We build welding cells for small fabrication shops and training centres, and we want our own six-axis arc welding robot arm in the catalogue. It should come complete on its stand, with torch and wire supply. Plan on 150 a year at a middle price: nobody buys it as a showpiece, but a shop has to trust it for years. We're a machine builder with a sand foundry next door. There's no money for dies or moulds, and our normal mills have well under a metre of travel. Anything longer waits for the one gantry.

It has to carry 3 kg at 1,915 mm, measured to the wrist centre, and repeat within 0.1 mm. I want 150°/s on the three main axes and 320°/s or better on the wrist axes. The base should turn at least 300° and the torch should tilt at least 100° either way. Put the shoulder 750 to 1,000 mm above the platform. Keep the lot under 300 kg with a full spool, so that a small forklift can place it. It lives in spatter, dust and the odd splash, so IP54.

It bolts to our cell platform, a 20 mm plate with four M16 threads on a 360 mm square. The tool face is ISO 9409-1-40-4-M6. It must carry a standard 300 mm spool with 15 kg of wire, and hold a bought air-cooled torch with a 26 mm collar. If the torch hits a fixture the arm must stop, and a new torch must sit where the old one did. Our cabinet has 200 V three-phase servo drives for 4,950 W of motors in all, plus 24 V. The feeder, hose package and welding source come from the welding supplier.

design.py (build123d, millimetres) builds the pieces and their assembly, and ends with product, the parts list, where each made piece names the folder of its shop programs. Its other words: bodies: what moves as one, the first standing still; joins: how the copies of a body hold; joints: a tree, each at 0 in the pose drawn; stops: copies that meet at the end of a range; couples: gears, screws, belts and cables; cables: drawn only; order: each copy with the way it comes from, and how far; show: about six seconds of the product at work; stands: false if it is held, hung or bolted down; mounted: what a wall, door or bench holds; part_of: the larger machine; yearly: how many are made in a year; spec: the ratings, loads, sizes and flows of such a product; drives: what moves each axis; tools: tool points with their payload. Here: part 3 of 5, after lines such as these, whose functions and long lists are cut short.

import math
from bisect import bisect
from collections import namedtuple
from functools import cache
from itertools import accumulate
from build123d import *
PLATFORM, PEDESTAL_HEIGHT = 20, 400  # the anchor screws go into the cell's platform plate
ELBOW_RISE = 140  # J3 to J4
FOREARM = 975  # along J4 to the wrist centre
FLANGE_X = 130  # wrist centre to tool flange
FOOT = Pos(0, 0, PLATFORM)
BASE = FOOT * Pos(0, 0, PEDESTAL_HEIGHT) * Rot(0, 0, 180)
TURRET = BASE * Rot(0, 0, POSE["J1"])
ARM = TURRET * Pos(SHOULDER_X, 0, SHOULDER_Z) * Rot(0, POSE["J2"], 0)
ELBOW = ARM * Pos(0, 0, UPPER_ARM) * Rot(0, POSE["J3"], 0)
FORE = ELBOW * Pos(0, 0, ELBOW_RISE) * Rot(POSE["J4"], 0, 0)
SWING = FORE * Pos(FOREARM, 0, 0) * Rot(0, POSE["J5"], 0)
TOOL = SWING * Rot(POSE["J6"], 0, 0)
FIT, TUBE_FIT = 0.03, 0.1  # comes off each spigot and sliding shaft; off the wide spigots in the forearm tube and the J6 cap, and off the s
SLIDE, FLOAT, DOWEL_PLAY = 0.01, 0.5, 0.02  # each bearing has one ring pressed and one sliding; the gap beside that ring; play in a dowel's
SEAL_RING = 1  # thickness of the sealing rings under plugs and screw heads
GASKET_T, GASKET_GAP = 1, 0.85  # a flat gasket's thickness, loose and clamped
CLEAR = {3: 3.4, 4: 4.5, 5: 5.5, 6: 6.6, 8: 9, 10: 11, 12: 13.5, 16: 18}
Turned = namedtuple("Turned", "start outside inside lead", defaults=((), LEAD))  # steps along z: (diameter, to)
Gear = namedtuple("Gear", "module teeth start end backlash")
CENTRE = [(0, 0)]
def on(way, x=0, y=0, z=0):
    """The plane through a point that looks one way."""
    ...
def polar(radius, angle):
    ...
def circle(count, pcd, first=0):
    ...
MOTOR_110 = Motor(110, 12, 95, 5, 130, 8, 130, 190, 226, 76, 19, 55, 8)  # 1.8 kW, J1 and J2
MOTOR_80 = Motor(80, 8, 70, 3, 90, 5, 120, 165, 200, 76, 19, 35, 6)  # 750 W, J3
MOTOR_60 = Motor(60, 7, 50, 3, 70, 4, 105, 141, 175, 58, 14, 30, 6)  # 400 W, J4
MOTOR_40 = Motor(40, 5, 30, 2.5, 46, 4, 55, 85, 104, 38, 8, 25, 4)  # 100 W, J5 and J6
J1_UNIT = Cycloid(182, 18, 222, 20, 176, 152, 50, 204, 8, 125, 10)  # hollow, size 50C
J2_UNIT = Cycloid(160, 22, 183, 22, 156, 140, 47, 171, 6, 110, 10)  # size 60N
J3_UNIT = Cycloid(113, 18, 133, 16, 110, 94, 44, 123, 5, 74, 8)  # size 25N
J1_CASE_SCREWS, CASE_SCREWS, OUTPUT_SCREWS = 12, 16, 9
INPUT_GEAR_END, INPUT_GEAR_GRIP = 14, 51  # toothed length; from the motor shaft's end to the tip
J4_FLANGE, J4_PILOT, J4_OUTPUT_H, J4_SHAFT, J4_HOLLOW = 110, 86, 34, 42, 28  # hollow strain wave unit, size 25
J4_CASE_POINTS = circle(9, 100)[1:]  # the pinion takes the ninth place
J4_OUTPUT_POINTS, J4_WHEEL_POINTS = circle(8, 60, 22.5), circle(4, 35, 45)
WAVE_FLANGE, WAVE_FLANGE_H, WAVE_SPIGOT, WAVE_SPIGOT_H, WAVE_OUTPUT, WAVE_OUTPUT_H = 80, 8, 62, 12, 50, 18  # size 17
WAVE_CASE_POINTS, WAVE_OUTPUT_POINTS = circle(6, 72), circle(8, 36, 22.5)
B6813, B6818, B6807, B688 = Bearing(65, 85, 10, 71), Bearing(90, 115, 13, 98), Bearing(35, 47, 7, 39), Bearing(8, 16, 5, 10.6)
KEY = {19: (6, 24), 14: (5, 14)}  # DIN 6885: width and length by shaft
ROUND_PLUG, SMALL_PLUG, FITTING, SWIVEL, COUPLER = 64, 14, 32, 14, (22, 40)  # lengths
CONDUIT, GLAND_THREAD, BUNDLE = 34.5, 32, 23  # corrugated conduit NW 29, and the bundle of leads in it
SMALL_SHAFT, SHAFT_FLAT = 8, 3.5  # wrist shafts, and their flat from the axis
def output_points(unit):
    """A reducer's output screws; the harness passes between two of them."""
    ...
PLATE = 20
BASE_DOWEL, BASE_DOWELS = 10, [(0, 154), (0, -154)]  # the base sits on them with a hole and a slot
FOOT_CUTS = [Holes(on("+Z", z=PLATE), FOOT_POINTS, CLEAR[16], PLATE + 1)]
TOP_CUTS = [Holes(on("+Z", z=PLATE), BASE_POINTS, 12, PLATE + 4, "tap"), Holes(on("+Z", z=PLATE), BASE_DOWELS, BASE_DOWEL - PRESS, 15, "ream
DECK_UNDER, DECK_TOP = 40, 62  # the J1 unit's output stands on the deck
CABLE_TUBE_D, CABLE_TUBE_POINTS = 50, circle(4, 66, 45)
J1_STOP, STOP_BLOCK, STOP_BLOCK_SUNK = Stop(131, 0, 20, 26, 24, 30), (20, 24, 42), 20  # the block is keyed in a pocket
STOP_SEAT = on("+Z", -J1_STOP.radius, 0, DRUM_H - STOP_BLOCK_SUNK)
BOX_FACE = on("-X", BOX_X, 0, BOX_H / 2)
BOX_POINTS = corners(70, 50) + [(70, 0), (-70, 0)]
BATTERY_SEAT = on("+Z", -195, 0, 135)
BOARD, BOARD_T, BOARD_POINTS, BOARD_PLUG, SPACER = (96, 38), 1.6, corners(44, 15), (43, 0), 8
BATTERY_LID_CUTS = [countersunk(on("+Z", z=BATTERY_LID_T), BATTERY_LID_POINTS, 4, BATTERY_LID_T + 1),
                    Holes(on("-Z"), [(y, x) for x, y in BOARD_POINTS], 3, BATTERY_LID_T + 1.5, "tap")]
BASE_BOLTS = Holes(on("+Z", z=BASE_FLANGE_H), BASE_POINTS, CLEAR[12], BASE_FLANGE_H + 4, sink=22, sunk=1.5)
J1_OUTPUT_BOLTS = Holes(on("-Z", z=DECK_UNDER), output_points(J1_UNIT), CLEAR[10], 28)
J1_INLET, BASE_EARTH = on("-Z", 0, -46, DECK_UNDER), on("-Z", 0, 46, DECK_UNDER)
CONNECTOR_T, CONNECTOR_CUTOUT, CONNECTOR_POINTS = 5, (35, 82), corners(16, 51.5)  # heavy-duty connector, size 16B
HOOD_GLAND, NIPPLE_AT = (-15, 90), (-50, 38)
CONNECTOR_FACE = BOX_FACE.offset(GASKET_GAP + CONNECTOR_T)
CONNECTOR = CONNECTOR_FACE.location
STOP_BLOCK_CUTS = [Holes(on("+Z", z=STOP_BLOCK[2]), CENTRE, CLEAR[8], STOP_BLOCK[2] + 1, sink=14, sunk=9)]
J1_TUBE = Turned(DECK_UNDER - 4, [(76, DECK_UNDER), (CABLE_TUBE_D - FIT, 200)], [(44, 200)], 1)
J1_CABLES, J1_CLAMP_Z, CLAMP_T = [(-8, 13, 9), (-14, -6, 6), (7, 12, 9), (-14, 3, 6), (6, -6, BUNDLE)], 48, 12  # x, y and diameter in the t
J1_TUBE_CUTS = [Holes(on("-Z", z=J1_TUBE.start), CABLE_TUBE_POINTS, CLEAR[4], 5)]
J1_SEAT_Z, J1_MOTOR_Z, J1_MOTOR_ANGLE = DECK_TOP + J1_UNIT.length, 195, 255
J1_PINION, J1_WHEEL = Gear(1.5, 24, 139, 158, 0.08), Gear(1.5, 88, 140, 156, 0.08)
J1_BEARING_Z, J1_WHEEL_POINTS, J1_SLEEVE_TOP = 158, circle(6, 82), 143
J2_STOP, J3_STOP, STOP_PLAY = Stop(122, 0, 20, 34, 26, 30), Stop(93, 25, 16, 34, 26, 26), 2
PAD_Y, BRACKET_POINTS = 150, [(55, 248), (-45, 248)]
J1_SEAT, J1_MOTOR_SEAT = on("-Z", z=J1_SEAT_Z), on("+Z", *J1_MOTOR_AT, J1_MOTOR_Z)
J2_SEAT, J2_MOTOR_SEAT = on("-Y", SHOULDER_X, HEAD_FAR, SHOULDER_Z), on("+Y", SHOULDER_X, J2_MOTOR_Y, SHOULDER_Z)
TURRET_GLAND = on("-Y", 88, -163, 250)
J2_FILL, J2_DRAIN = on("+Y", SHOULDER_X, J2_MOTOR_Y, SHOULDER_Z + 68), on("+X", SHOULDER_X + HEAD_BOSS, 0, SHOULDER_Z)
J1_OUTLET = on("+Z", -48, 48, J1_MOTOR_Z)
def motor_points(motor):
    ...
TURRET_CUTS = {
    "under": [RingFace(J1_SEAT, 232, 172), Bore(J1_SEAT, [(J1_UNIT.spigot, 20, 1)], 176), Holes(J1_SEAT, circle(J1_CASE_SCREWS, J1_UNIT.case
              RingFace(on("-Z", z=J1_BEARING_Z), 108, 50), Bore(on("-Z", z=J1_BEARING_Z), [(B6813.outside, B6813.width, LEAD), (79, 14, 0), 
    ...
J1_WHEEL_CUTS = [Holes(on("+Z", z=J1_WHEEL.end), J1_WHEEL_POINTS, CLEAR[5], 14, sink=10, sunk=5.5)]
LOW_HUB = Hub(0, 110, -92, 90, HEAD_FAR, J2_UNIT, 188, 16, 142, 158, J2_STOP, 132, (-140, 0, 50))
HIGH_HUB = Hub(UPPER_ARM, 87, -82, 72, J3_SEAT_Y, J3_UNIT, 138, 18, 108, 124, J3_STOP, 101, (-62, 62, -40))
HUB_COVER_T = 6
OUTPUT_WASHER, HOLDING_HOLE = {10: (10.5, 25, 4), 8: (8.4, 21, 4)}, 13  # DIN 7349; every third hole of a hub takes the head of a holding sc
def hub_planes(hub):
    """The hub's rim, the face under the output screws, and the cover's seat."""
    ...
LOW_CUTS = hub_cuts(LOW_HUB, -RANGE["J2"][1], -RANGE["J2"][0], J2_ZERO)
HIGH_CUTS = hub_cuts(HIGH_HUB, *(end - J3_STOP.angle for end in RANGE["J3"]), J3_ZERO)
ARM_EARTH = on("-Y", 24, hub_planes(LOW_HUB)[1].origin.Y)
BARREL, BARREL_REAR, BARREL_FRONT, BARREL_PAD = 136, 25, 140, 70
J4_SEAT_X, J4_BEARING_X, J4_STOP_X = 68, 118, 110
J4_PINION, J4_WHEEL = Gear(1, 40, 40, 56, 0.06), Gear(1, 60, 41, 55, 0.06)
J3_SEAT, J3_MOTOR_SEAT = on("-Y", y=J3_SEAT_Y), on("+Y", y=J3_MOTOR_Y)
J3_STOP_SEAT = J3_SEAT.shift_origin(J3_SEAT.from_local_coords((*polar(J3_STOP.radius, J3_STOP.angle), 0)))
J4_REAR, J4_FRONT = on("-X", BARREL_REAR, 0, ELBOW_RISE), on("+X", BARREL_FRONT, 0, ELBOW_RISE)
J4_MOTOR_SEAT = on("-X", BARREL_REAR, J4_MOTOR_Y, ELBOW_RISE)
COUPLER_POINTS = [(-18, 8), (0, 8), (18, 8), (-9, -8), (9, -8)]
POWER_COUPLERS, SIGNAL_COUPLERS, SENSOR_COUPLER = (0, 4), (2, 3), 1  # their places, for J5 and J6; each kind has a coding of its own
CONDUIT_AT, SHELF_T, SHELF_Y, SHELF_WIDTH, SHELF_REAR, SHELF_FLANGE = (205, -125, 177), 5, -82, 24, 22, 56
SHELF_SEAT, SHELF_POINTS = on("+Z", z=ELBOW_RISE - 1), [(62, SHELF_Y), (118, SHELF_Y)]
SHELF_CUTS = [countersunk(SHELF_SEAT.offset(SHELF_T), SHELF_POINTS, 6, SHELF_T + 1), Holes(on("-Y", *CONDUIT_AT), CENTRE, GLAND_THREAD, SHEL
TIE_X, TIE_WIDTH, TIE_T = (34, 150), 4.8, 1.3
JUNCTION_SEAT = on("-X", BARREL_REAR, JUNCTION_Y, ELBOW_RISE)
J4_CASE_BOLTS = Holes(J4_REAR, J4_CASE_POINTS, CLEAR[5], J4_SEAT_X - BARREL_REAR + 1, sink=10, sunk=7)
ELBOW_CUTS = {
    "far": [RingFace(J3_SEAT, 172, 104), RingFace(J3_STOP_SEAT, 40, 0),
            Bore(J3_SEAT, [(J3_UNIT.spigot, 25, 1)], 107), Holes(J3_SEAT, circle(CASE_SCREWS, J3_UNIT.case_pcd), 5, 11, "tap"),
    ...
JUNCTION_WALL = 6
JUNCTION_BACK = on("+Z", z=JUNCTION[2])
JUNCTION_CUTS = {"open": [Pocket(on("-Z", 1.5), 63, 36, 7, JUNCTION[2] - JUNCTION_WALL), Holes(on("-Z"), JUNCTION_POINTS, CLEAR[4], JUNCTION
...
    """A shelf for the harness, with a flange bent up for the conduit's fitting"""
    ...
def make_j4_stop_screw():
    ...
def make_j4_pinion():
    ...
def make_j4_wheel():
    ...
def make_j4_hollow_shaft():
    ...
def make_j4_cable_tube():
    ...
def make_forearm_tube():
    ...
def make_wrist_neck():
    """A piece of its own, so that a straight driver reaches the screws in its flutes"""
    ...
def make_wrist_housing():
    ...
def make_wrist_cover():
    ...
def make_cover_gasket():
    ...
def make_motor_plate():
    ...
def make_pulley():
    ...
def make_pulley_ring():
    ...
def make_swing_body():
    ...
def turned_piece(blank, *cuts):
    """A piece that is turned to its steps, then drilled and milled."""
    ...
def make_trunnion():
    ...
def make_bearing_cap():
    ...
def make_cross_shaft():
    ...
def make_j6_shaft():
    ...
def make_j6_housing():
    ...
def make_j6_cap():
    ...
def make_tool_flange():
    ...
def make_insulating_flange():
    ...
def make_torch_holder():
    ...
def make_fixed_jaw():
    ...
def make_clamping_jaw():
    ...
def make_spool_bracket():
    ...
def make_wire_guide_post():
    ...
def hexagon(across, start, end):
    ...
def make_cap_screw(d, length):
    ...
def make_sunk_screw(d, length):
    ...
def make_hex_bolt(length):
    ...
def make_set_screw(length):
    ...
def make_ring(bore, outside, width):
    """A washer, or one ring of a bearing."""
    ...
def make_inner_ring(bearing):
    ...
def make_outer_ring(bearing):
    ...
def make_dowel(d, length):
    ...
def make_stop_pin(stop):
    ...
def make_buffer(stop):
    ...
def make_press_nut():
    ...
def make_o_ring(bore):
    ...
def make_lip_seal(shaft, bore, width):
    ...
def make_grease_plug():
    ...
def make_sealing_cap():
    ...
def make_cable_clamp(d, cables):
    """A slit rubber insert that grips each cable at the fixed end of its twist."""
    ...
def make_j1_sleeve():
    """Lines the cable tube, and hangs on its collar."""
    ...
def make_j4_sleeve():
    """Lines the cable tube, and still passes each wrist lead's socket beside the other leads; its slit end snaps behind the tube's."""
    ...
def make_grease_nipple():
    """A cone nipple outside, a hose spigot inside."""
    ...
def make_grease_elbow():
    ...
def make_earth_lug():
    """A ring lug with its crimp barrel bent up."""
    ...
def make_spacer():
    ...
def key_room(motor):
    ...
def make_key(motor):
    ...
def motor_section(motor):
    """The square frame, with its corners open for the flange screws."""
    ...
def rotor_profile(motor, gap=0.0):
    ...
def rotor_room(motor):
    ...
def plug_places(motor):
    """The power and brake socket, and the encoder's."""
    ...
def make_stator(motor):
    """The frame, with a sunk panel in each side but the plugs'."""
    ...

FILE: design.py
def make_brake(motor):
    with BuildPart() as part:
        add(rod(0.7 * motor.side, motor.stator, motor.stator + 1))
        extrude(Pos(0, 0, motor.stator + 1) * motor_section(motor), amount=motor.brake - motor.stator - 1)
        add(rotor_room(motor), mode=Mode.SUBTRACT)
    return part.part


def make_encoder(motor):
    """The end cap; on the large motors it is round, with a screw in each of four ears."""
    ears = circle(4, motor.cap - 5, 45)
    with BuildPart() as part:
        with BuildSketch(Plane.XY.offset(motor.brake)):
            if motor.side > 60:
                Circle(motor.cap / 2)
                with Locations((-motor.side / 4, 0)):
                    Rectangle(motor.side / 2, 0.4 * motor.side)
                with Locations(ears):
                    Circle(5)
            else:
                add(motor_section(motor))
        extrude(amount=motor.length - motor.brake)
        if motor.side > 60:
            chamfer(part.faces().sort_by(Axis.Z)[-1].edges(), 1)
            plain_holes(ears, 6.5, motor.length - 4, motor.length)
            add([Pos(*at, motor.length - 4) * (rod(5.5, 0, 3) - hexagon(2.5, 1.5, 3)) for at in ears])
        add(rotor_room(motor), mode=Mode.SUBTRACT)
    return part.part

def make_rotor(motor):
    with BuildPart() as part:
        revolve(half_section([(0, -motor.shaft_l), (motor.shaft - 1, -motor.shaft_l), (motor.shaft - FIT, 0.5 - motor.shaft_l), (motor.shaft - FIT, -motor.shoulder), *rotor_profile(motor)]), Axis.Z)
        if motor.shaft in KEY:
            add([key_room(motor), rod(KEY[motor.shaft][0], -motor.shaft_l, 18 - motor.shaft_l)], mode=Mode.SUBTRACT)
        else:
            add(prism(oblong(-5, 5, SHAFT_FLAT, 5), -motor.shaft_l, -motor.shoulder - 3), mode=Mode.SUBTRACT)
    return part.part


def make_round_plug():
    """A keyed circular plug on its socket, with a cable clamp."""
    with BuildPart() as part:
        revolve(turned_section(Turned(0, [(26, 10), (33, 26), (27, 44), (31, 50), (20, ROUND_PLUG)], (), 1)), Axis.Z)
        add(rounded_box(14, 36, 3, ROUND_PLUG - 11, ROUND_PLUG - 2, on("+Z")))
    return part.part


def make_small_plug():
    with BuildPart() as part:
        add(rounded_box(SMALL_PLUG, SMALL_PLUG, 2, 0, SMALL_PLUG - 2))
    return part.part


def bearing_places(unit):
    return [-unit.spigot_h + 1, unit.length - 20]


def make_main_bearing(unit):
    return make_ring(unit.output - 6, unit.output + 10, 9)


def make_cycloid_case(unit):
    groove, (low, high) = -unit.spigot_h / 2 + 3, bearing_places(unit)
    with BuildPart() as part:
        revolve(half_section([(unit.output + 10, -unit.spigot_h), (unit.spigot - 1, -unit.spigot_h), (unit.spigot - FIT, 0.5 - unit.spigot_h), (unit.spigot - FIT, groove - 1.35),
                              (unit.spigot - 3, groove - 1.35), (unit.spigot - 3, groove + 1.35), (unit.spigot - FIT, groove + 1.35), (unit.spigot - FIT, 0), (unit.flange, 0),
                              (unit.flange, unit.flange_h), (unit.nose, unit.flange_h), (unit.nose, unit.length - 9), (unit.output + 0.1, unit.length - 9), (unit.output + 0.1, high + 9),
                              (unit.output + 10, high + 9), (unit.output + 10, high), (unit.output + 4, high), (unit.output + 4, low + 9), (unit.output + 10, low + 9)]), Axis.Z)
        plain_holes(circle(J1_CASE_SCREWS if unit is J1_UNIT else CASE_SCREWS, unit.case_pcd), CLEAR[unit.case_screw], 0, unit.flange_h)
    return part.part


def face_ring(unit):
    """The bore of the O-ring in the output's face."""
    return unit.output_pcd - unit.output_screw - 14


def make_cycloid_carrier(unit):
    (low, high), ring, d = bearing_places(unit), face_ring(unit), unit.output - FIT
    inside = [(54, unit.length), (54, 0), (66.1, 0), (66.1, -unit.spigot_h)] if unit is J1_UNIT else [(0, unit.length), (0, 14), (26, 14), (26, -unit.spigot_h)]
    with BuildPart() as part:
        revolve(half_section([(d - 6.05, -unit.spigot_h), (d - 6.05, low + 9.05), (d, low + 9.05), (d, high - 0.05), (d - 6.05, high - 0.05), (d - 6.05, high + 9.05), (d, high + 9.05),
                              (d, unit.length - 0.5), (d - 1, unit.length), (ring + 5.4, unit.length), (ring + 5.4, unit.length - 1.5), (ring, unit.length - 1.5), (ring, unit.length), *inside]), Axis.Z)
        plain_holes(output_points(unit), unit.output_screw, unit.length - 19, unit.length)
    return part.part


def make_centre_gear():
    """The hollow pinion that is sold with the J1 unit; its teeth lie inside the unit."""
    with BuildPart() as part:
        revolve(turned_section(Turned(J1_SEAT_Z + 0.1, [(66, 132), (96 - FIT, J1_SLEEVE_TOP)], [(53, J1_SLEEVE_TOP)])), Axis.Z)
        plain_holes(J1_WHEEL_POINTS, 5, 132, J1_SLEEVE_TOP)
    return part.part


def make_input_gear(motor):
    tip = -motor.shaft_l - INPUT_GEAR_GRIP
    with BuildPart() as part:
        revolve(turned_section(Turned(tip, [(17, -motor.shaft_l - 8), (32, -motor.shoulder)], [(CLEAR[6], -motor.shaft_l - 0.5), (motor.shaft, -motor.shoulder)])), Axis.Z)
        add(prism(gear_outline(Gear(1.5, 14, 0, 0, 0.05)), tip, tip + INPUT_GEAR_END) - rod(12, tip, 0))
        add(keyway(motor.shaft, -motor.shaft_l - 0.5, 0), mode=Mode.SUBTRACT)
    return part.part


def make_j4_circular_spline():
    with BuildPart() as part:
        revolve(turned_section(Turned(-10, [(J4_PILOT - FIT, 0), (J4_FLANGE, 20)], [(J4_SHAFT + 0.1, 0), (76.1, 14), (70.1, 20)], 0.3)), Axis.Z)
        plain_holes(J4_CASE_POINTS, 5, 0, 17)
    return part.part


def make_j4_flexspline():
    with BuildPart() as part:
        revolve(turned_section(Turned(0.1, [(76, 13.9), (70, 20.1), (J4_PILOT, J4_OUTPUT_H)], [(60.1, 12.1), (J4_SHAFT + 0.1, 22), (J4_HOLLOW, J4_OUTPUT_H - 3.5), (40, J4_OUTPUT_H)], 0.3)), Axis.Z)
        plain_holes(J4_OUTPUT_POINTS, 5, J4_OUTPUT_H - 13, J4_OUTPUT_H)
    return part.part


def make_j4_wave_generator():
    start = J4_WHEEL_WEB[1] - J4_SEAT_X
    with BuildPart() as part:
        revolve(turned_section(Turned(start, [(J4_SHAFT - FIT, 0.1), (60, 12), (J4_SHAFT, 21.5)], [(J4_HOLLOW, 21.5)], 0.3)), Axis.Z)
        plain_holes(J4_WHEEL_POINTS, 3, start, start + 9)
    return part.part


def make_circular_spline():
    with BuildPart() as part:
        revolve(turned_section(Turned(-WAVE_SPIGOT_H, [(WAVE_SPIGOT - FIT, 0), (WAVE_FLANGE - FIT, WAVE_FLANGE_H)], [(WAVE_OUTPUT + 0.1, -8), (55.1, 2), (12.1, WAVE_FLANGE_H)], 0.3)), Axis.Z)
        plain_holes(WAVE_CASE_POINTS, CLEAR[4], 0, WAVE_FLANGE_H)
    return part.part


def make_flexspline():
    with BuildPart() as part:
        revolve(turned_section(Turned(-WAVE_OUTPUT_H, [(WAVE_OUTPUT - FIT, -7.9), (55, 1.9)], [(20, 3.5 - WAVE_OUTPUT_H), (6, -7), (42.1, 1.9)], 0.3)), Axis.Z)
        add(rod(7, 4 - WAVE_OUTPUT_H, -7))
        plain_holes(WAVE_OUTPUT_POINTS, 3, -WAVE_OUTPUT_H, 9.5 - WAVE_OUTPUT_H)
    return part.part


def make_wave_generator():
    with BuildPart() as part:
        revolve(turned_section(Turned(-6.9, [(42, 1.9), (12, WAVE_FLANGE_H), (SMALL_SHAFT - FIT, 25)], (), 0.3)), Axis.Z)
        add(prism(oblong(-5, 5, SHAFT_FLAT, 5), 10, 25), mode=Mode.SUBTRACT)
    return part.part


def make_mitre_gear():
    """Straight bevel teeth on a cone of 45 degrees; the apex is the origin."""
    pitch = MITRE_MODULE * MITRE_TEETH / 2
    cone = pitch * math.sqrt(2)
    toe = 1 - MITRE_FACE / cone
    flank = tooth_flank(MITRE_MODULE, MITRE_TEETH * math.sqrt(2), 0.12)
    flank.insert(0, (flank[0][0] - 0.4, flank[0][1]))
    heel = [Vector(pitch + (polar(r, a)[0] - cone) / math.sqrt(2), polar(r, a)[1], pitch - (polar(r, a)[0] - cone) / math.sqrt(2))
            for r, a in [*flank, *((r, -a) for r, a in flank[::-1])]]
    tooth = Solid.make_loft([Wire.make_polygon([p * f for p in heel]) for f in (0.995, toe + 0.005)], True)
    drop = 1.25 * MITRE_MODULE / math.sqrt(2)
    root_d, root_z = 2 * (pitch - drop), pitch + drop
    with BuildPart() as part:
        revolve(half_section([(SMALL_SHAFT, toe * root_z + 1), (toe * root_d - 2, toe * root_z + 1), (toe * root_d, toe * root_z), (root_d, root_z), (20, root_z + root_d / 2 - 10),
                              (20, MITRE_BACK - 1), (10.5, MITRE_BACK - 1), (10.5, MITRE_BACK), (SMALL_SHAFT, MITRE_BACK)]), Axis.Z)
        with PolarLocations(0, MITRE_TEETH):
            add(tooth)
        add(rod(3, 0, 11, on("+Y", z=MITRE_SCREW_Z)), mode=Mode.SUBTRACT)
    return part.part


def make_belt(axis):
    """Its teeth are left off"""
    with BuildPart() as part:
        with BuildSketch(), Locations((-BELT_SPAN[axis] / 2, 0)):
            SlotCenterToCenter(BELT_SPAN[axis], PULLEY_D + 3.4)
            SlotCenterToCenter(BELT_SPAN[axis], PULLEY_D, mode=Mode.SUBTRACT)
        extrude(amount=BELT_WIDTH)
    return part.part


def make_connector_base():
    """The bulkhead housing with its contact insert and two locking levers."""
    with BuildPart() as part:
        add([rounded_box(45, 113, 5, 0, 4), rounded_box(43, 93, 5, 4, 26), rounded_box(34, 78, 3, -14, 0)])
        for way in ("+X", "-X"):
            add([rounded_box(10, 74, 2, 21, 30, on(way, z=15).rotated((90, 0, 0))), *(rod(20, 21, 28, on(way, 0, y, 15)) for y in (-32, 32))])
        plain_holes(CONNECTOR_POINTS, CLEAR[4], 0, 4)
    return part.part


def make_connector_hood():
    with BuildPart() as part:
        add(drawn(oblong(-22, 22, -47, 47, 6), 42, 0, Plane.XY.offset(26), (5, 0), 2))
        add([Pos(0, HOOD_GLAND[0], 0) * solid for solid in (hexagon(35, 68, 78), rod(32, 78, HOOD_GLAND[1]))])
    return part.part


def fitting_nut():
    return hexagon(42, 0, 8) - rod(GLAND_THREAD - 2, 0, 8)


def make_conduit_fitting():
    """Holds the conduit, and grips the bundle."""
    with BuildPart() as part:
        revolve(turned_section(Turned(-8, [(GLAND_THREAD, 0), (41, FITTING)], [(BUNDLE + 3, 4), (BUNDLE, 12), (CONDUIT, FITTING)])), Axis.Z)
        add(fitting_nut())
    return part.part


def make_swivel_base():
    """The conduit turns on it, and the bundle runs through freely."""
    with BuildPart() as part:
        revolve(turned_section(Turned(-8, [(GLAND_THREAD, SWIVEL), (36, SWIVEL + 4)], [(BUNDLE + 3, SWIVEL + 4)])), Axis.Z)
        add(fitting_nut())
    return part.part


def make_swivel_socket():
    return turned_piece(Turned(8.05, [(41, SWIVEL + FITTING)], [(GLAND_THREAD + 0.1, SWIVEL - 0.05), (36.1, SWIVEL + 4.05), (BUNDLE + 3, SWIVEL + 12), (CONDUIT, SWIVEL + FITTING)]))


def make_cable_tie():
    """Round the bundle and its shelf; x runs across the shelf, from the bundle's middle."""
    with BuildSketch() as held:
        Circle(SHELF_WIDTH / 2)
        Rectangle(SHELF_WIDTH, BUNDLE / 2 + SHELF_T, align=(Align.CENTER, Align.MAX))
    with BuildPart() as part:
        extrude(offset(held.face(), TIE_T) - held.face(), amount=TIE_WIDTH / 2, both=True)
        add(rounded_box(7, 7, 1, SHELF_WIDTH / 2 + 0.5, SHELF_WIDTH / 2 + 6, on("+Y")))
    return part.part


def make_lead_socket():
    """Ends a wrist lead in the junction box's back, from inside."""
    return turned_piece(Turned(-COUPLER[0], [(14.5, -JUNCTION_WALL), (12, 9)]))


def make_lead_plug():
    return turned_piece(Turned(1, [(14.5, 28), (11, COUPLER[1])], [(12, 9.5), (5, COUPLER[1])]))


def make_sensor_socket():
    """With the spiral cord's angled plug in it."""
    with BuildPart() as part:
        add([rod(16, -9, 0), hexagon(19, 0, 4), rod(14.5, 4, SENSOR_PLUG[0] + 7), rod(13, 0, SENSOR_PLUG[1], on("-Y", z=SENSOR_PLUG[0]))])
    return part.part


def make_sensor_body():
    with BuildPart() as part:
        revolve(turned_section(Turned(SENSOR_X - 4, [(16 - FIT, SENSOR_X), (87, SENSOR_X + 5), (77, 192)], (), 1)), Axis.Z)
        add(rounded_box(*SENSOR_BLOCK, 3, 30, HOLDER_TOP, on("+Y", z=SENSOR_LEAD.origin.X)))
        add(on("+X", SENSOR_BLOCK[0] / 2, SENSOR_LEAD.origin.Z, SENSOR_LEAD.origin.X).location * (rod(10, 0, 4) - hexagon(4, 1.5, 4)))
        plain_holes(SENSOR_POINTS, 8, SENSOR_X + 5, 192)
        plain_holes(SENSOR_POINTS, CLEAR[4], SENSOR_X, SENSOR_X + 5)
    return part.part


def make_sensor_plug():
    return turned_piece(Turned(0, [(17, 8), (15, 20)], [(SPIRAL, 20)]))


def make_sensor_bellows():
    with BuildPart() as part:
        add(spun([(0, 192), (70, 192), (70, 206), (52, 214), (0, 214)], radius=3))
    return part.part


def make_sensor_stub():
    with BuildPart() as part:
        revolve(turned_section(Turned(214, [(40, 218), (54, SENSOR_END), (16 - FIT, SENSOR_END + 4)], (), 1)), Axis.Z)
        plain_holes(HOLDER_POINTS, 5, SENSOR_END - 12, SENSOR_END)
    return part.part


def nozzle_plane():
    rise, run = polar(TORCH_BEND_RADIUS, TORCH_BEND)
    along = Vector(polar(1, TORCH_BEND)[0], 0, -polar(1, TORCH_BEND)[1])
    return Plane(Vector(TORCH_BEND_X + run, 0, TORCH_Z - TORCH_BEND_RADIUS + rise) + along * TORCH_NECK, x_dir=(0, 1, 0), z_dir=along)


def make_torch_handle():
    with BuildPart() as part:
        add(on("+X", z=TORCH_Z).location * turned_piece(Turned(HANDLE_X, [(41, HANDLE_X + 30), (39, 358), (35, TORCH_NUT_X)], [(12, TORCH_NUT_X)], 2)))
    return part.part


def make_torch_nut():
    """It lies against the jaws, and sets the torch lengthwise."""
    with BuildPart() as part:
        add(on("+X", z=TORCH_Z).location * turned_piece(Turned(TORCH_NUT_X, [(TORCH_NUT[0], HOLDER_END - JAW)], [(12, HOLDER_END - JAW)], 1)))
    return part.part


def make_torch_neck():
    end = nozzle_plane()
    with BuildPart() as part:
        with BuildLine():
            first = Line((HOLDER_END + 5, 0, TORCH_Z), (TORCH_BEND_X, 0, TORCH_Z))
            bend = TangentArc(first @ 1, end.offset(-TORCH_NECK).origin, tangent=(1, 0, 0))
            Line(bend @ 1, end.origin)
        with BuildSketch(on("+X", HOLDER_END + 5, 0, TORCH_Z)):
            Circle(7.5)
        sweep()
        add([rod(TORCH_COLLAR, HOLDER_END - JAW, HOLDER_END + 5, on("+X", z=TORCH_Z)), rod(23, -10, 0, end)])
        plain_holes(CENTRE, TORCH_PIN[0] + DOWEL_PLAY, TORCH_COLLAR / 2 - 5, TORCH_COLLAR, on("-Y", JAW_X, 0, TORCH_Z))
    return part.part


def make_torch_nozzle():
    with BuildPart() as part:
        add(spun([(0, 0), (26, 0), (26, 8), (23, 8), (23, 20), (24.5, 21), (24.5, 26), (23, 27), (23, NOZZLE - 18), (19, NOZZLE), (16, NOZZLE), (18, 30), (6, 30), (6, NOZZLE - 2), (0, NOZZLE - 2)], nozzle_plane()))
    return part.part


def case_outline(inset):
    with BuildSketch() as sketch:
        Circle(CASE_RADIUS - inset)
        add(oblong(0, NOSE_X - inset, inset - CASE_RADIUS, NOSE_Y - inset))
        fillet(sketch.vertices().filter_by(lambda v: v.X > 100), 14 - inset)
    return sketch.face()


def case_half(depth, edge):
    """One shell of the spool case, open at z = 0, with its lugs."""
    with BuildPart() as part:
        extrude(case_outline(0), amount=depth)
        fillet(part.faces().sort_by(Axis.Z)[-1].edges(), edge)
        with BuildPart(mode=Mode.SUBTRACT) as room:
            extrude(case_outline(CASE_WALL), amount=depth - CASE_WALL)
            fillet(room.faces().sort_by(Axis.Z)[-1].edges(), edge - CASE_WALL)
        add([Pos(x, y - 3) * rounded_box(26, 19, 4, 0, 24) for x, y in LID_POINTS[:2]] + [Pos(*LID_POINTS[2]) * rod(23, 0, 24)])
        add([prism(outline([(CASE_RADIUS - 4, 23), (CASE_RADIUS + 14, 23), (CASE_RADIUS - 4, depth - 16)]), -1.5, 1.5, on("+X", x + side)) for x, _ in LID_POINTS[:2] for side in (-8, 8)])
        add(rod(14, NOSE_X - 5, NOSE_X + 1, on("+X", 0, (NOSE_Y - CASE_RADIUS) / 2)), mode=Mode.SUBTRACT)
    return part.part


def make_spool_case():
    with BuildPart() as part:
        add(Pos(0, 0, CASE_DEPTH) * case_half(CASE_DEPTH, 6).mirror(Plane.XY))
        add([Pos(*at) * rod(16, 0, CASE_BOSS) for at in CASE_POINTS])
        plain_holes(CASE_POINTS, 6, 0, CASE_BOSS)
        plain_holes(CENTRE, 71, 0, CASE_WALL)
        plain_holes(LID_POINTS, 5, CASE_DEPTH - 20, CASE_DEPTH)
    return part.part


def make_spool_lid():
    with BuildPart() as part:
        add(case_half(LID_DEPTH, 11))
        for radius in LID_RIDGES:
            add(spun([(2 * radius - 7, LID_DEPTH - 1), (2 * radius + 7, LID_DEPTH - 1), (2 * radius + 2, LID_DEPTH + 2), (2 * radius - 2, LID_DEPTH + 2)]))
        plain_holes(LID_POINTS, CLEAR[5], 0, 24)
        plain_holes(LID_POINTS[2:], 9.5, 24, LID_DEPTH)
    return part.part


def make_hub_axle():
    with BuildPart() as part:
        revolve(turned_section(Turned(0, [(70, 9), (24, 110), (34, 116)])), Axis.Z)
        plain_holes(CENTRE, 12, 0, 30)
    return part.part


def make_hub_drum():
    with BuildPart() as part:
        revolve(turned_section(Turned(9.05, [(96, SPOOL_Z), (50, 135)], [(24.1, 109.95), (36, 135)])), Axis.Z)
    return part.part


def make_hub_nut():
    return turned_piece(Turned(SPOOL_Z + SPOOL_WIDTH, [(80, 133)], [(50, 133)], 1))


def make_wire_spool():
    """EN ISO 544 S300, wound with 15 kg of wire."""
    end = SPOOL_Z + SPOOL_WIDTH
    return turned_piece(Turned(SPOOL_Z, [(300, SPOOL_Z + 4), (284, end - 4), (300, end)], [(50.5, end)]))


# ================================================================ placing
def spots(frame, plane, points, lift=0):
    """A place at each point of a plane, lifted off it."""
    return [frame * plane.location * Pos(*at, lift) for at in points]


def heads(frame, holes):
    """A screw's place in each of these holes."""
    return spots(frame, holes.plane, holes.points, -holes.sunk)


def floors(frame, holes):
    """A pin's place on the floor of each of these holes."""
    return spots(frame, holes.plane, holes.points, -holes.depth)


def turn(angle):
    return Rot(0, 0, angle)


J1_MOTOR, J2_MOTOR = TURRET * J1_MOTOR_SEAT.location * turn(-90), TURRET * J2_MOTOR_SEAT.location
J3_MOTOR, J4_MOTOR = ELBOW * J3_MOTOR_SEAT.location, ELBOW * J4_MOTOR_SEAT.location
PLATES = [FORE * seat.location for seat in PLATE_SEATS.values()]
WRIST_MOTORS = [plate * Rot(0, 180, 0) for plate in PLATES]
J1_ROTOR = TURRET * J1_MOTOR_SEAT.location * turn(J1_MOTOR_ANGLE + 180 / J1_PINION.teeth)
J1_CENTRE = TURRET * turn(J1_MOTOR_ANGLE)
J4_ROTOR = J4_MOTOR * turn(-180 / J4_PINION.teeth)
J1_CASE, J2_CASE, J3_CASE = TURRET * J1_SEAT.location, TURRET * J2_SEAT.location, ELBOW * J3_SEAT.location
J1_CARRIER = BASE * J1_SEAT.location
J2_CARRIER, J3_CARRIER = (ARM * on("-Y", 0, hub.seat_y, hub.z).location for hub in (LOW_HUB, HIGH_HUB))
HUB_COVERS = [ARM * hub_planes(hub)[2].offset(GASKET_GAP).location for hub in (LOW_HUB, HIGH_HUB)]
J4_FIXED, J4_TURNING = ELBOW * on("+X", z=ELBOW_RISE).location, FORE * on("+X").location
J5_UNIT, J6_UNIT = WRIST_SEATS["J5"].location, on("-X", J6_SEAT_X).location
FAR_SIDE, FORWARD = on("-Y").location, on("+X").location
CROSS = SWING * FAR_SIDE * turn(180 / MITRE_TEETH)
PULLEYS = [place * Pos(0, 0, PULLEY_Y - WRIST_FLOOR) for place in (*PLATES, FORE * J5_UNIT)] + [CROSS * Pos(0, 0, PULLEY_Y)]
COVERS = [FORE * side.location for side in SIDES.values()]
JUNCTION_BOX, SPOOL_SET = ELBOW * JUNCTION_SEAT.location, TURRET * SPOOL.location
FITTINGS, SWIVELS = [TURRET * TURRET_GLAND.location, ELBOW * SHELF_CUTS[1].plane.location], [cover * Pos(0, 0, HUB_COVER_T) for cover in HUB_COVERS]
COUPLERS, TIES = spots(JUNCTION_BOX, JUNCTION_BACK, COUPLER_POINTS), [on("+X", x, SHELF_Y, SHELF_SEAT.origin.Z + SHELF_T + BUNDLE / 2) for x in TIE_X]
J1_PIN, J2_PIN, J3_PIN = TURRET * on("-Z", J1_STOP.radius, 0, J1_BEARING_Z).location, J2_CASE * Pos(J2_STOP.radius, 0, 0), ELBOW * J3_STOP_SEAT.location
BATTERY_LID = BASE * BATTERY_SEAT.location * Pos(0, 0, GASKET_GAP)
BOARD_SEAT = BATTERY_LID * on("-Z").location * turn(90)
OUTPUT_SEATS = {"J2": heads(ARM, LOW_CUTS[1][2]), "J3": heads(ARM, HIGH_CUTS[1][2])}
SMALL_BEARINGS = [SWING * FAR_SIDE * Pos(0, 0, MITRE_BACK), SWING * FAR_SIDE * Pos(0, 0, TRUNNION_END - B688.width), SWING * FORWARD * Pos(0, 0, MITRE_BACK)]
PORTS = [TURRET * J1_OUTLET.location, TURRET * J2_FILL.location, *heads(TURRET, TURRET_CUTS["front"][0]), *(heads(ELBOW, holes)[0] for holes in ELBOW_CUTS["plugs"] if holes.fine)]
EARTHS, NIPPLE = [BASE * BASE_EARTH.location, ARM * ARM_EARTH.location], BASE * CONNECTOR_FACE.location * Pos(*NIPPLE_AT)
J4_STOP, ON_RING = heads(ELBOW, ELBOW_CUTS["plugs"][0])[0], Pos(0, 0, SEAL_RING)
UPRIGHT = Rot(-90, 0, 0)  # points a set screw at the axis, from +y

if __name__ == "__main__":
    screw = make_cap_screw
    stator, brake, encoder, rotor = ({motor: make(motor) for motor in (MOTOR_110, MOTOR_80, MOTOR_60, MOTOR_40)} for make in (make_stator, make_brake, make_encoder, make_rotor))
    round_plug, small_plug, grease_plug, fitting = make_round_plug(), make_small_plug(), make_grease_plug(), make_conduit_fitting()
    cover, gasket, motor_plate, pulley, pulley_ring, mitre = make_wrist_cover(), make_cover_gasket(), make_motor_plate(), make_pulley(), make_pulley_ring(), make_mitre_gear()
    circular_spline, flexspline, wave_generator, key = make_circular_spline(), make_flexspline(), make_wave_generator(), make_key(MOTOR_110)
    assembly = Compound(children=[
        FOOT * make_pedestal_foot(),  # Pedestal foot-1
        FOOT * Pos(0, 0, PLATE) * make_pedestal_column(),  # Pedestal column-1
        FOOT * Pos(0, 0, PEDESTAL_HEIGHT - PLATE) * make_pedestal_top(),  # Pedestal top-1
        *[at * screw(16, 40) for at in heads(FOOT, FOOT_CUTS[0])],  # Anchor screw
        *[at * make_dowel(BASE_DOWEL, 26) for at in floors(FOOT * Pos(0, 0, PEDESTAL_HEIGHT - PLATE), TOP_CUTS[1])],  # Base dowel

        BASE * make_base(),  # Base-1
        *[at * screw(12, 40) for at in heads(BASE, BASE_BOLTS)],  # Base screw
        BASE * STOP_SEAT.location * make_j1_stop_block(),  # J1 stop block-1
        *[at * screw(8, 45) for at in heads(BASE * STOP_SEAT.location, STOP_BLOCK_CUTS[0])],  # Stop block screw
        BASE * BOX_FACE.location * Pos(0, 0, (GASKET_GAP - GASKET_T) / 2) * make_connector_gasket(),  # Connector gasket-1
        BASE * BOX_FACE.location * Pos(0, 0, GASKET_GAP) * make_connector_plate(),  # Connector plate-1
        *[at * screw(4, 12) for at in spots(BASE, CONNECTOR_FACE, BOX_POINTS)],  # Connector plate screw
        BASE * CONNECTOR * make_connector_base(),  # Connector housing-1
        BASE * CONNECTOR * make_connector_hood(),  # Connector hood-1
        *[at * screw(4, 8) for at in spots(BASE * CONNECTOR, Plane.XY, CONNECTOR_POINTS, 4)],  # Connector screw
        BATTERY_LID * Pos(0, 0, -(GASKET_GAP + GASKET_T) / 2) * make_battery_gasket(),  # Battery gasket-1
        BATTERY_LID * make_battery_lid(),  # Battery lid-1
        *[at * make_sunk_screw(4, 12) for at in heads(BATTERY_LID, BATTERY_LID_CUTS[0])],  # Battery lid screw
        BOARD_SEAT * Pos(0, 0, SPACER) * make_battery_board(),  # Battery board-1
        *[at * make_spacer() for at in spots(BOARD_SEAT, Plane.XY, BOARD_POINTS)],  # Board spacer
        *[at * screw(3, 6) for at in spots(BOARD_SEAT, Plane.XY, BOARD_POINTS, SPACER + BOARD_T)],  # Board screw
        BASE * make_j1_cable_tube(),  # J1 cable tube-1
        BASE * make_j1_sleeve(),  # J1 cable sleeve-1
        BASE * Pos(0, 0, J1_CLAMP_Z) * make_cable_clamp(J1_TUBE.inside[0][0], J1_CABLES),  # J1 cable clamp-1
        BASE * Pos(0, 0, DECK_UNDER + 0.75) * make_o_ring(CABLE_TUBE_D),  # Cable tube O-ring-1
        *[at * screw(4, 10) for at in heads(BASE, J1_TUBE_CUTS[0])],  # J1 tube screw
        NIPPLE * make_grease_nipple(),  # Grease nipple-1
        BASE * J1_INLET.location * make_grease_elbow(),  # Grease elbow-1
        *[at * make_earth_lug() for at in EARTHS],  # Earth lug
        *[at * Pos(0, 0, 0.8) * make_ring(5.3, 10, 0.6) for at in EARTHS],  # Earth washer
        *[at * Pos(0, 0, 1.4) * screw(5, 10) for at in EARTHS],  # Earth screw

        J1_CARRIER * make_cycloid_carrier(J1_UNIT),  # J1 reducer carrier-1
        J1_CARRIER * Pos(0, 0, J1_UNIT.length - 0.75) * make_o_ring(face_ring(J1_UNIT)),  # J1 output O-ring-1
        *[at * screw(10, 35) for at in heads(BASE, J1_OUTPUT_BOLTS)],  # J1 output screw
        J1_CASE * make_cycloid_case(J1_UNIT),  # J1 reducer case-1
        *[J1_CASE * Pos(0, 0, z) * make_main_bearing(J1_UNIT) for z in bearing_places(J1_UNIT)],  # J1 main bearing
        J1_CASE * Pos(0, 0, 3 - J1_UNIT.spigot_h / 2) * make_o_ring(J1_UNIT.spigot - 3),  # J1 case O-ring-1
        *[at * screw(8, 35) for at in spots(J1_CASE, Plane.XY, circle(J1_CASE_SCREWS, J1_UNIT.case_pcd), J1_UNIT.flange_h)],  # J1 case screw
        J1_CENTRE * make_centre_gear(),  # J1 centre gear-1
        J1_CENTRE * make_j1_wheel(),  # J1 wheel-1
        *[at * screw(5, 16) for at in heads(J1_CENTRE, J1_WHEEL_CUTS[0])],  # J1 wheel screw
        TURRET * Pos(0, 0, J1_BEARING_Z) * make_inner_ring(B6813),  # J1 wheel bearing inner ring-1
        TURRET * Pos(0, 0, J1_BEARING_Z) * make_outer_ring(B6813),  # J1 wheel bearing outer ring-1
        TURRET * Pos(0, 0, J1_MOTOR_Z - 8) * make_lip_seal(CABLE_TUBE_D, 65, 8),  # J1 oil seal-1
        TURRET * make_turret(),  # Turret-1
        J1_PIN * Pos(0, 0, -J1_STOP.depth) * make_stop_pin(J1_STOP),  # J1 stop pin-1
        J1_PIN * make_buffer(J1_STOP),  # J1 buffer-1
        J1_ROTOR * Pos(0, 0, -J1_MOTOR_Z) * make_j1_pinion(),  # J1 pinion-1
        J1_ROTOR * Pos(0, 0, J1_PINION.start - J1_MOTOR_Z - 2) * make_ring(6.6, 26, 2),  # J1 pinion washer-1
        J1_ROTOR * Pos(0, 0, J1_PINION.start - J1_MOTOR_Z - 2) * Rot(180, 0, 0) * screw(6, 16),  # J1 pinion screw-1

        *[at * stator[MOTOR_110] for at in (J1_MOTOR, J2_MOTOR)],  # Main motor stator
        *[at * brake[MOTOR_110] for at in (J1_MOTOR, J2_MOTOR)],  # Main motor brake
        *[at * encoder[MOTOR_110] for at in (J1_MOTOR, J2_MOTOR)],  # Main motor encoder
        *[at * rotor[MOTOR_110] for at in (J1_ROTOR, J2_MOTOR)],  # Main motor rotor
        *[at * socket.location * round_plug for at in (J1_MOTOR, J2_MOTOR) for socket in plug_places(MOTOR_110)],  # Main motor plug

        *[at * Pos(0, 0, -0.75) * make_o_ring(MOTOR_110.spigot) for at in (J1_MOTOR, J2_MOTOR)],  # Main motor O-ring
        *[at * screw(8, 25) for motor in (J1_MOTOR, J2_MOTOR) for at in spots(motor, Plane.XY, motor_points(MOTOR_110), MOTOR_110.flange)],  # Main motor screw
        *[at * key for at in (J1_ROTOR, J2_MOTOR, J3_MOTOR * Pos(0, 0, MOTOR_110.shaft_l - MOTOR_80.shaft_l))],  # Key
        J2_MOTOR * make_input_gear(MOTOR_110),  # J2 input gear-1
        *[at * Pos(0, 0, -motor.shaft_l - INPUT_GEAR_GRIP) * Rot(180, 0, 0) * screw(6, 65) for at, motor in ((J2_MOTOR, MOTOR_110), (J3_MOTOR, MOTOR_80))],  # Input gear screw
        *[at * make_ring(10.2, 14, SEAL_RING) for at in PORTS],  # Plug ring
        *[at * ON_RING * grease_plug for at in PORTS],  # Grease plug

        J2_CASE * make_cycloid_case(J2_UNIT),  # J2 reducer case-1
        *[J2_CASE * Pos(0, 0, z) * make_main_bearing(J2_UNIT) for z in bearing_places(J2_UNIT)],  # J2 main bearing
        J2_CASE * Pos(0, 0, 3 - J2_UNIT.spigot_h / 2) * make_o_ring(J2_UNIT.spigot - 3),  # J2 case O-ring-1
        *[at * screw(6, 35) for at in spots(J2_CASE, Plane.XY, circle(CASE_SCREWS, J2_UNIT.case_pcd), J2_UNIT.flange_h)],  # J2 case screw
        J2_PIN * Pos(0, 0, -J2_STOP.depth) * make_stop_pin(J2_STOP),  # J2 stop pin-1
        J2_PIN * make_buffer(J2_STOP),  # J2 buffer-1
        J2_CARRIER * make_cycloid_carrier(J2_UNIT),  # J2 reducer carrier-1
        J2_CARRIER * Pos(0, 0, J2_UNIT.length - 0.75) * make_o_ring(face_ring(J2_UNIT)),  # J2 output O-ring-1
        *[at * make_ring(*OUTPUT_WASHER[10]) for at in OUTPUT_SEATS["J2"]],  # J2 output washer
        *[at * Pos(0, 0, OUTPUT_WASHER[10][2]) * screw(10, 35) for at in OUTPUT_SEATS["J2"]],  # J2 output screw
        ARM * make_upper_arm(),  # Upper arm-1
        HUB_COVERS[0] * Pos(0, 0, -(GASKET_GAP + GASKET_T) / 2) * make_shoulder_gasket(),  # Shoulder gasket-1
        HUB_COVERS[1] * Pos(0, 0, -(GASKET_GAP + GASKET_T) / 2) * make_elbow_gasket(),  # Elbow gasket-1
        HUB_COVERS[0] * make_shoulder_cover(),  # Shoulder cover-1
        HUB_COVERS[1] * make_elbow_cover(),  # Elbow cover-1
        *[at * screw(5, 16) for cuts in (LOW_CUTS, HIGH_CUTS) for at in spots(ARM, cuts[1][3].plane, cuts[1][3].points, GASKET_GAP + HUB_COVER_T)],  # Hub cover screw
        *[at * fitting for at in FITTINGS],  # Conduit fitting
        *[at * make_swivel_base() for at in SWIVELS],  # Swivel base
        *[at * make_swivel_socket() for at in SWIVELS],  # Swivel socket

        J3_CARRIER * make_cycloid_carrier(J3_UNIT),  # J3 reducer carrier-1
        J3_CARRIER * Pos(0, 0, J3_UNIT.length - 0.75) * make_o_ring(face_ring(J3_UNIT)),  # J3 output O-ring-1
        *[at * make_ring(*OUTPUT_WASHER[8]) for at in OUTPUT_SEATS["J3"]],  # J3 output washer
        *[at * Pos(0, 0, OUTPUT_WASHER[8][2]) * screw(8, 35) for at in OUTPUT_SEATS["J3"]],  # J3 output screw
        J3_CASE * make_cycloid_case(J3_UNIT),  # J3 reducer case-1
        *[J3_CASE * Pos(0, 0, z) * make_main_bearing(J3_UNIT) for z in bearing_places(J3_UNIT)],  # J3 main bearing
        J3_CASE * Pos(0, 0, 3 - J3_UNIT.spigot_h / 2) * make_o_ring(J3_UNIT.spigot - 3),  # J3 case O-ring-1
        *[at * screw(5, 25) for at in spots(J3_CASE, Plane.XY, circle(CASE_SCREWS, J3_UNIT.case_pcd), J3_UNIT.flange_h)],  # J3 case screw
        J3_PIN * Pos(0, 0, -J3_STOP.depth) * make_stop_pin(J3_STOP),  # J3 stop pin-1
        J3_PIN * make_buffer(J3_STOP),  # J3 buffer-1
        ELBOW * make_elbow_housing(),  # Elbow housing-1
        J3_MOTOR * stator[MOTOR_80],  # J3 motor stator-1
        J3_MOTOR * brake[MOTOR_80],  # J3 motor brake-1
        J3_MOTOR * encoder[MOTOR_80],  # J3 motor encoder-1
        J3_MOTOR * rotor[MOTOR_80],  # J3 motor rotor-1
        *[J3_MOTOR * socket.location * small_plug for socket in plug_places(MOTOR_80)],  # J3 motor plug
        J3_MOTOR * Pos(0, 0, -0.75) * make_o_ring(MOTOR_80.spigot),  # J3 motor O-ring-1
        *[at * screw(5, 20) for at in spots(J3_MOTOR, Plane.XY, motor_points(MOTOR_80), MOTOR_80.flange)],  # J3 motor screw
        J3_MOTOR * make_input_gear(MOTOR_80),  # J3 input gear-1

        J4_MOTOR * stator[MOTOR_60],  # J4 motor stator-1
        J4_MOTOR * brake[MOTOR_60],  # J4 motor brake-1
        J4_MOTOR * encoder[MOTOR_60],  # J4 motor encoder-1
        J4_ROTOR * rotor[MOTOR_60],  # J4 motor rotor-1
        *[J4_MOTOR * socket.location * small_plug for socket in plug_places(MOTOR_60)],  # J4 motor plug
        J4_MOTOR * Pos(0, 0, -0.75) * make_o_ring(MOTOR_60.spigot),  # J4 motor O-ring-1
        *[at * screw(4, 14) for at in spots(J4_MOTOR, Plane.XY, motor_points(MOTOR_60), MOTOR_60.flange)],  # J4 motor screw
        J4_ROTOR * make_key(MOTOR_60),  # J4 key-1
        J4_ROTOR * Pos(0, 0, BARREL_REAR) * Rot(180, 0, 0) * make_j4_pinion(),  # J4 pinion-1
        J4_ROTOR * Pos(0, 0, BARREL_REAR - J4_PINION.end - 1.5) * make_ring(5.5, 20, 1.5),  # J4 pinion washer-1
        J4_ROTOR * Pos(0, 0, BARREL_REAR - J4_PINION.end - 1.5) * Rot(180, 0, 0) * screw(5, 16),  # J4 pinion screw-1
        J4_FIXED * make_j4_wheel(),  # J4 wheel-1
        *[at * screw(3, 12) for at in heads(J4_FIXED, J4_WHEEL_CUTS[0])],  # J4 wheel screw
        J4_FIXED * Pos(0, 0, J4_SEAT_X) * make_j4_wave_generator(),  # J4 wave generator-1
        J4_FIXED * Pos(0, 0, J4_SEAT_X) * make_j4_circular_spline(),  # J4 circular spline-1
        *[at * make_ring(5.7, 9, SEAL_RING) for at in heads(ELBOW, J4_CASE_BOLTS)],  # J4 screw seal
        *[at * ON_RING * screw(5, 50) for at in heads(ELBOW, J4_CASE_BOLTS)],  # J4 case screw
        J4_TURNING * Pos(0, 0, J4_SEAT_X) * make_j4_flexspline(),  # J4 flexspline-1
        J4_TURNING * make_j4_hollow_shaft(),  # J4 hollow shaft-1
        *[at * screw(5, 30) for at in heads(J4_TURNING, J4_SHAFT_CUTS["front"][1])],  # J4 output screw
        J4_FIXED * Pos(0, 0, J4_BEARING_X) * make_inner_ring(B6818),  # J4 bearing inner ring-1
        J4_FIXED * Pos(0, 0, J4_BEARING_X) * make_outer_ring(B6818),  # J4 bearing outer ring-1
        J4_FIXED * Pos(0, 0, BARREL_FRONT - 8) * make_lip_seal(100, 120, 8),  # J4 oil seal-1
        ELBOW * J4_REAR.location * Pos(0, 0, -7) * make_lip_seal(25, 35, 7),  # J4 tube seal-1
        J4_TURNING * J4_SHAFT_CUTS["dog"][0].plane.location * Pos(0, 0, -9.5) * make_dowel(J4_DOG, 14),  # J4 stop pin-1
        J4_STOP * make_ring(*STOP_SCREW_RING),  # J4 stop seal-1
        J4_STOP * Pos(0, 0, STOP_SCREW_RING[2]) * make_j4_stop_screw(),  # J4 stop screw-1
        J4_TURNING * Pos(0, 0, J4_WEB_X - 0.75) * make_o_ring(25),  # J4 tube O-ring-1
        J4_TURNING * make_j4_cable_tube(),  # J4 cable tube-1
        J4_TURNING * make_j4_sleeve(),  # J4 cable sleeve-1
        *[at * screw(3, 8) for at in heads(J4_TURNING, J4_TUBE_CUTS[0])],  # J4 tube screw
        JUNCTION_BOX * make_junction_box(),  # Junction box-1
        *[at * screw(4, 70) for at in heads(JUNCTION_BOX, JUNCTION_CUTS["back"][1])],  # Junction box screw
        *[COUPLERS[k] * make_lead_socket() for k in POWER_COUPLERS],  # Lead socket
        *[COUPLERS[k] * make_lead_plug() for k in POWER_COUPLERS],  # Lead plug
        *[COUPLERS[k] * make_lead_socket() for k in SIGNAL_COUPLERS],  # Signal socket
        *[COUPLERS[k] * make_lead_plug() for k in SIGNAL_COUPLERS],  # Signal plug
        COUPLERS[SENSOR_COUPLER] * make_lead_socket(),  # Sensor lead socket-1
        COUPLERS[SENSOR_COUPLER] * make_lead_plug(),  # Sensor lead plug-1
        ELBOW * make_conduit_bracket(),  # Conduit bracket-1
        *[at * make_sunk_screw(6, 16) for at in heads(ELBOW, SHELF_CUTS[0])],  # Conduit bracket screw
        *[ELBOW * tie.location * make_cable_tie() for tie in TIES],  # Cable tie

        FORE * make_forearm_tube(),  # Forearm tube-1
        *[at * screw(6, 30) for at in spots(FORE, on("+X", FLUTE_X), TUBE_POINTS)],  # Tube screw
        floors(J4_TURNING, J4_SHAFT_CUTS["front"][4])[0] * make_dowel(FORE_DOWEL, 16),  # Tube dowel-1
        floors(FORE, TUBE_CUTS["front"][3])[0] * make_dowel(FORE_DOWEL, 60),  # Wrist dowel-1
        J4_TURNING * make_wrist_neck(),  # Wrist neck-1
        J4_TURNING * Pos(0, 0, NECK_CLAMP_X) * make_cable_clamp(NECK_BLANK.inside[0][0], WRIST_LEADS),  # Wrist cable clamp-1
        *[at * screw(6, 25) for at in spots(FORE, on("+X", NECK_SEAT_X), NECK_POINTS)],  # Neck screw
        FORE * make_wrist_housing(),  # Wrist housing-1
        *[at * screw(6, 25) for at in spots(FORE, on("+X", WRIST_INSIDE_X), WRIST_POINTS)],  # Wrist screw
        FORE * on("+X", FORK_X - 1.5).location * make_sealing_cap(),  # Sealing cap-1
        FORE * SENSOR_SOCKET.location * make_sensor_socket(),  # Sensor socket-1
        *[at * Pos(0, 0, (GASKET_GAP - GASKET_T) / 2) * gasket for at in COVERS],  # Cover gasket
        *[at * Pos(0, 0, GASKET_GAP) * cover for at in COVERS],  # Wrist cover
        *[at * screw(4, 12) for side in COVERS for at in spots(side, Plane.XY, COVER_POINTS, GASKET_GAP + COVER_SEAT)],  # Cover screw
        *[at * motor_plate for at in PLATES],  # Motor plate
        *[at * make_ring(4.3, 9, 0.8) for plate in PLATES for at in spots(plate, Plane.XY, PLATE_POINTS, MOTOR_PLATE_T)],  # Plate washer
        *[at * screw(4, 12) for plate in PLATES for at in spots(plate, Plane.XY, PLATE_POINTS, MOTOR_PLATE_T + 0.8)],  # Plate screw
        *[at * stator[MOTOR_40] for at in WRIST_MOTORS],  # Wrist motor stator
        *[at * brake[MOTOR_40] for at in WRIST_MOTORS],  # Wrist motor brake
        *[at * encoder[MOTOR_40] for at in WRIST_MOTORS],  # Wrist motor encoder
        *[at * rotor[MOTOR_40] for at in WRIST_MOTORS],  # Wrist motor rotor
        *[at * socket.location * small_plug for at in WRIST_MOTORS for socket in plug_places(MOTOR_40)],  # Wrist motor plug
        *[at * screw(4, 10) for motor in WRIST_MOTORS for at in spots(motor, Plane.XY, motor_points(MOTOR_40), MOTOR_40.flange)],  # Wrist motor screw
        *[at * pulley for at in PULLEYS],  # Pulley
        *[at * pulley_ring for at in PULLEYS[:2]],  # Pulley ring
        *[at * Pos(0, SHAFT_FLAT + 8, 3.5) * UPRIGHT * make_set_screw(8) for at in PULLEYS],  # Pulley set screw
        FORE * WRIST_SEATS["J5"].offset(PULLEY_Y - WRIST_FLOOR + 9.1).location * make_belt("J5"),  # J5 belt-1
        FORE * WRIST_SEATS["J6"].offset(PULLEY_Y - WRIST_FLOOR + 9.1).location * make_belt("J6"),  # J6 belt-1

        FORE * J5_UNIT * circular_spline,  # J5 circular spline-1
        FORE * J5_UNIT * wave_generator,  # J5 wave generator-1
        SWING * Pos(-FOREARM, 0, 0) * J5_UNIT * flexspline,  # J5 flexspline-1
        *[at * screw(4, 16) for seat in WRIST_SEATS.values() for at in spots(FORE, seat, WAVE_CASE_POINTS, WAVE_FLANGE_H)],  # Cheek screw
        SWING * make_swing_body(),  # Swing body-1
        *[at * screw(3, 16) for at in spots(SWING, on("-Y", y=J5_WEB_Y), WAVE_OUTPUT_POINTS)],  # J5 output screw
        SWING * FAR_SIDE * make_trunnion(),  # Trunnion-1
        *[at * screw(3, 12) for at in heads(SWING * FAR_SIDE, TRUNNION_CUTS[0])],  # Trunnion screw
        FORE * Pos(FOREARM, 0, 0) * FAR_SIDE * make_bearing_cap(),  # Bearing cap-1
        SWING * FAR_SIDE * Pos(0, 0, J5_BEARING_Y) * make_inner_ring(B6807),  # J5 bearing inner ring-1
        SWING * FAR_SIDE * Pos(0, 0, J5_BEARING_Y) * make_outer_ring(B6807),  # J5 bearing outer ring-1
        CROSS * make_cross_shaft(),  # Cross shaft-1
        *[at * make_inner_ring(B688) for at in SMALL_BEARINGS],  # Small bearing inner ring
        *[at * make_outer_ring(B688) for at in SMALL_BEARINGS],  # Small bearing outer ring
        *[at * mitre for at in (CROSS, SWING * FORWARD)],  # Mitre gear
        *[at * Pos(0, SHAFT_FLAT + 6, z) * UPRIGHT * make_set_screw(6) for at, z in ((CROSS, MITRE_SCREW_Z), (SWING * FORWARD, MITRE_SCREW_Z), (SWING * FORWARD, J6_SCREW_X))],  # Set screw
        SWING * FORWARD * make_j6_shaft(),  # J6 shaft-1
        SWING * FORWARD * make_j6_housing(),  # J6 housing-1
        SWING * J6_UNIT * circular_spline,  # J6 circular spline-1
        SWING * J6_UNIT * turn(180) * wave_generator,  # J6 wave generator-1
        TOOL * J6_UNIT * flexspline,  # J6 flexspline-1
        SWING * FORWARD * make_j6_cap(),  # J6 cap-1
        *[at * screw(4, 60) for at in heads(SWING * FORWARD, J6_CAP_CUTS[0])],  # J6 cap screw
        SWING * FORWARD * Pos(0, 0, CAP_END - 8) * make_lip_seal(WAVE_OUTPUT, WAVE_SPIGOT, 7),  # J6 oil seal-1
        TOOL * FORWARD * make_tool_flange(),  # Tool flange-1
        *[at * screw(3, 20) for at in heads(TOOL * FORWARD, TOOL_FLANGE_CUTS[0])],  # Flange screw

        TOOL * FORWARD * Pos(*TOOL_DOWEL_AT[0], FLANGE_X - 6) * make_dowel(6, 16),  # Tool dowel-1
        TOOL * FORWARD * make_insulating_flange(),  # Insulating flange-1
        *[at * make_ring(6.4, 12, 1.6) for at in heads(TOOL * FORWARD, INSULATOR_CUTS[0])],  # Insulator washer
        *[at * Pos(0, 0, 1.6) * screw(6, 16) for at in heads(TOOL * FORWARD, INSULATOR_CUTS[0])],  # Insulator screw
        TOOL * FORWARD * make_sensor_body(),  # Shock sensor body-1
        TOOL * SENSOR_LEAD.location * make_sensor_plug(),  # Shock sensor plug-1
        TOOL * FORWARD * make_sensor_bellows(),  # Shock sensor bellows-1
        TOOL * FORWARD * make_sensor_stub(),  # Shock sensor stub-1
        *[at * screw(4, 16) for at in spots(TOOL, on("+X", SENSOR_X + 5), SENSOR_POINTS)],  # Sensor screw
        TOOL * make_torch_holder(),  # Torch holder-1
        *[at * screw(5, 25) for at in spots(TOOL, on("+X", SENSOR_END + HOLDER_T), HOLDER_POINTS)],  # Holder screw
        TOOL * make_fixed_jaw(),  # Fixed jaw-1
        TOOL * on("+Y", JAW_X, -HOLDER_WIDTH / 2, TORCH_Z).location * make_dowel(*TORCH_PIN),  # Torch pin-1
        *[at * screw(6, 25) for at in heads(TOOL, HOLDER_CUTS["end"][0])],  # Jaw foot screw
        TOOL * make_clamping_jaw(),  # Clamping jaw-1
        *[at * screw(5, 25) for at in heads(TOOL, CLAMPING_JAW_CUTS[0])],  # Jaw screw
        TOOL * make_torch_handle(),  # Torch handle-1
        TOOL * make_torch_nut(),  # Torch nut-1
        TOOL * make_torch_neck(),  # Torch neck-1
        TOOL * make_torch_nozzle(),  # Torch nozzle-1

        TURRET * on("-Y", y=PAD_Y + BRACKET_T).location * make_spool_bracket(),  # Spool bracket-1
        *[TURRET * on("+Y", x, PAD_Y + BRACKET_T, z).location * make_press_nut() for x, z in CLAMP_POINTS],  # Press nut
        *[TURRET * on("+Y", x, PAD_Y + BRACKET_T, z).location * make_ring(13, 24, 2.5) for x, z in BRACKET_POINTS],  # Bracket washer
        *[TURRET * on("+Y", x, PAD_Y + BRACKET_T + 2.5, z).location * make_hex_bolt(30) for x, z in BRACKET_POINTS],  # Bracket bolt
        TURRET * on("+Y", POST_AT[0], PAD_Y + BRACKET_T, POST_AT[1]).location * make_wire_guide_post(),  # Wire guide post-1
        TURRET * on("-Y", POST_AT[0], PAD_Y, POST_AT[1]).location * screw(10, 30),  # Post screw-1
        SPOOL_SET * make_spool_case(),  # Spool case-1
        *[at * Rot(180, 0, 0) * screw(6, 20) for at in spots(SPOOL_SET, Plane.XY, CASE_POINTS, -BRACKET_T)],  # Spool case screw
        SPOOL_SET * make_hub_axle(),  # Spool hub axle-1
        SPOOL_SET * Pos(0, 0, -BRACKET_T) * Rot(180, 0, 0) * screw(12, 30),  # Spool hub screw-1
        SPOOL_SET * make_hub_drum(),  # Spool hub drum-1
        SPOOL_SET * make_wire_spool(),  # Wire spool-1
        SPOOL_SET * make_hub_nut(),  # Spool hub nut-1
        SPOOL_SET * Pos(0, 0, CASE_DEPTH) * make_spool_lid(),  # Spool lid-1
        *[at * screw(5, 40) for at in spots(SPOOL_SET, Plane.XY, LID_POINTS, CASE_DEPTH + 24)],  # Lid screw
    ])


# ================================================================ the product
ORANGE, BLACK, GREY = "#ee3c0c paint", "#17181b paint", "#262a33 paint"
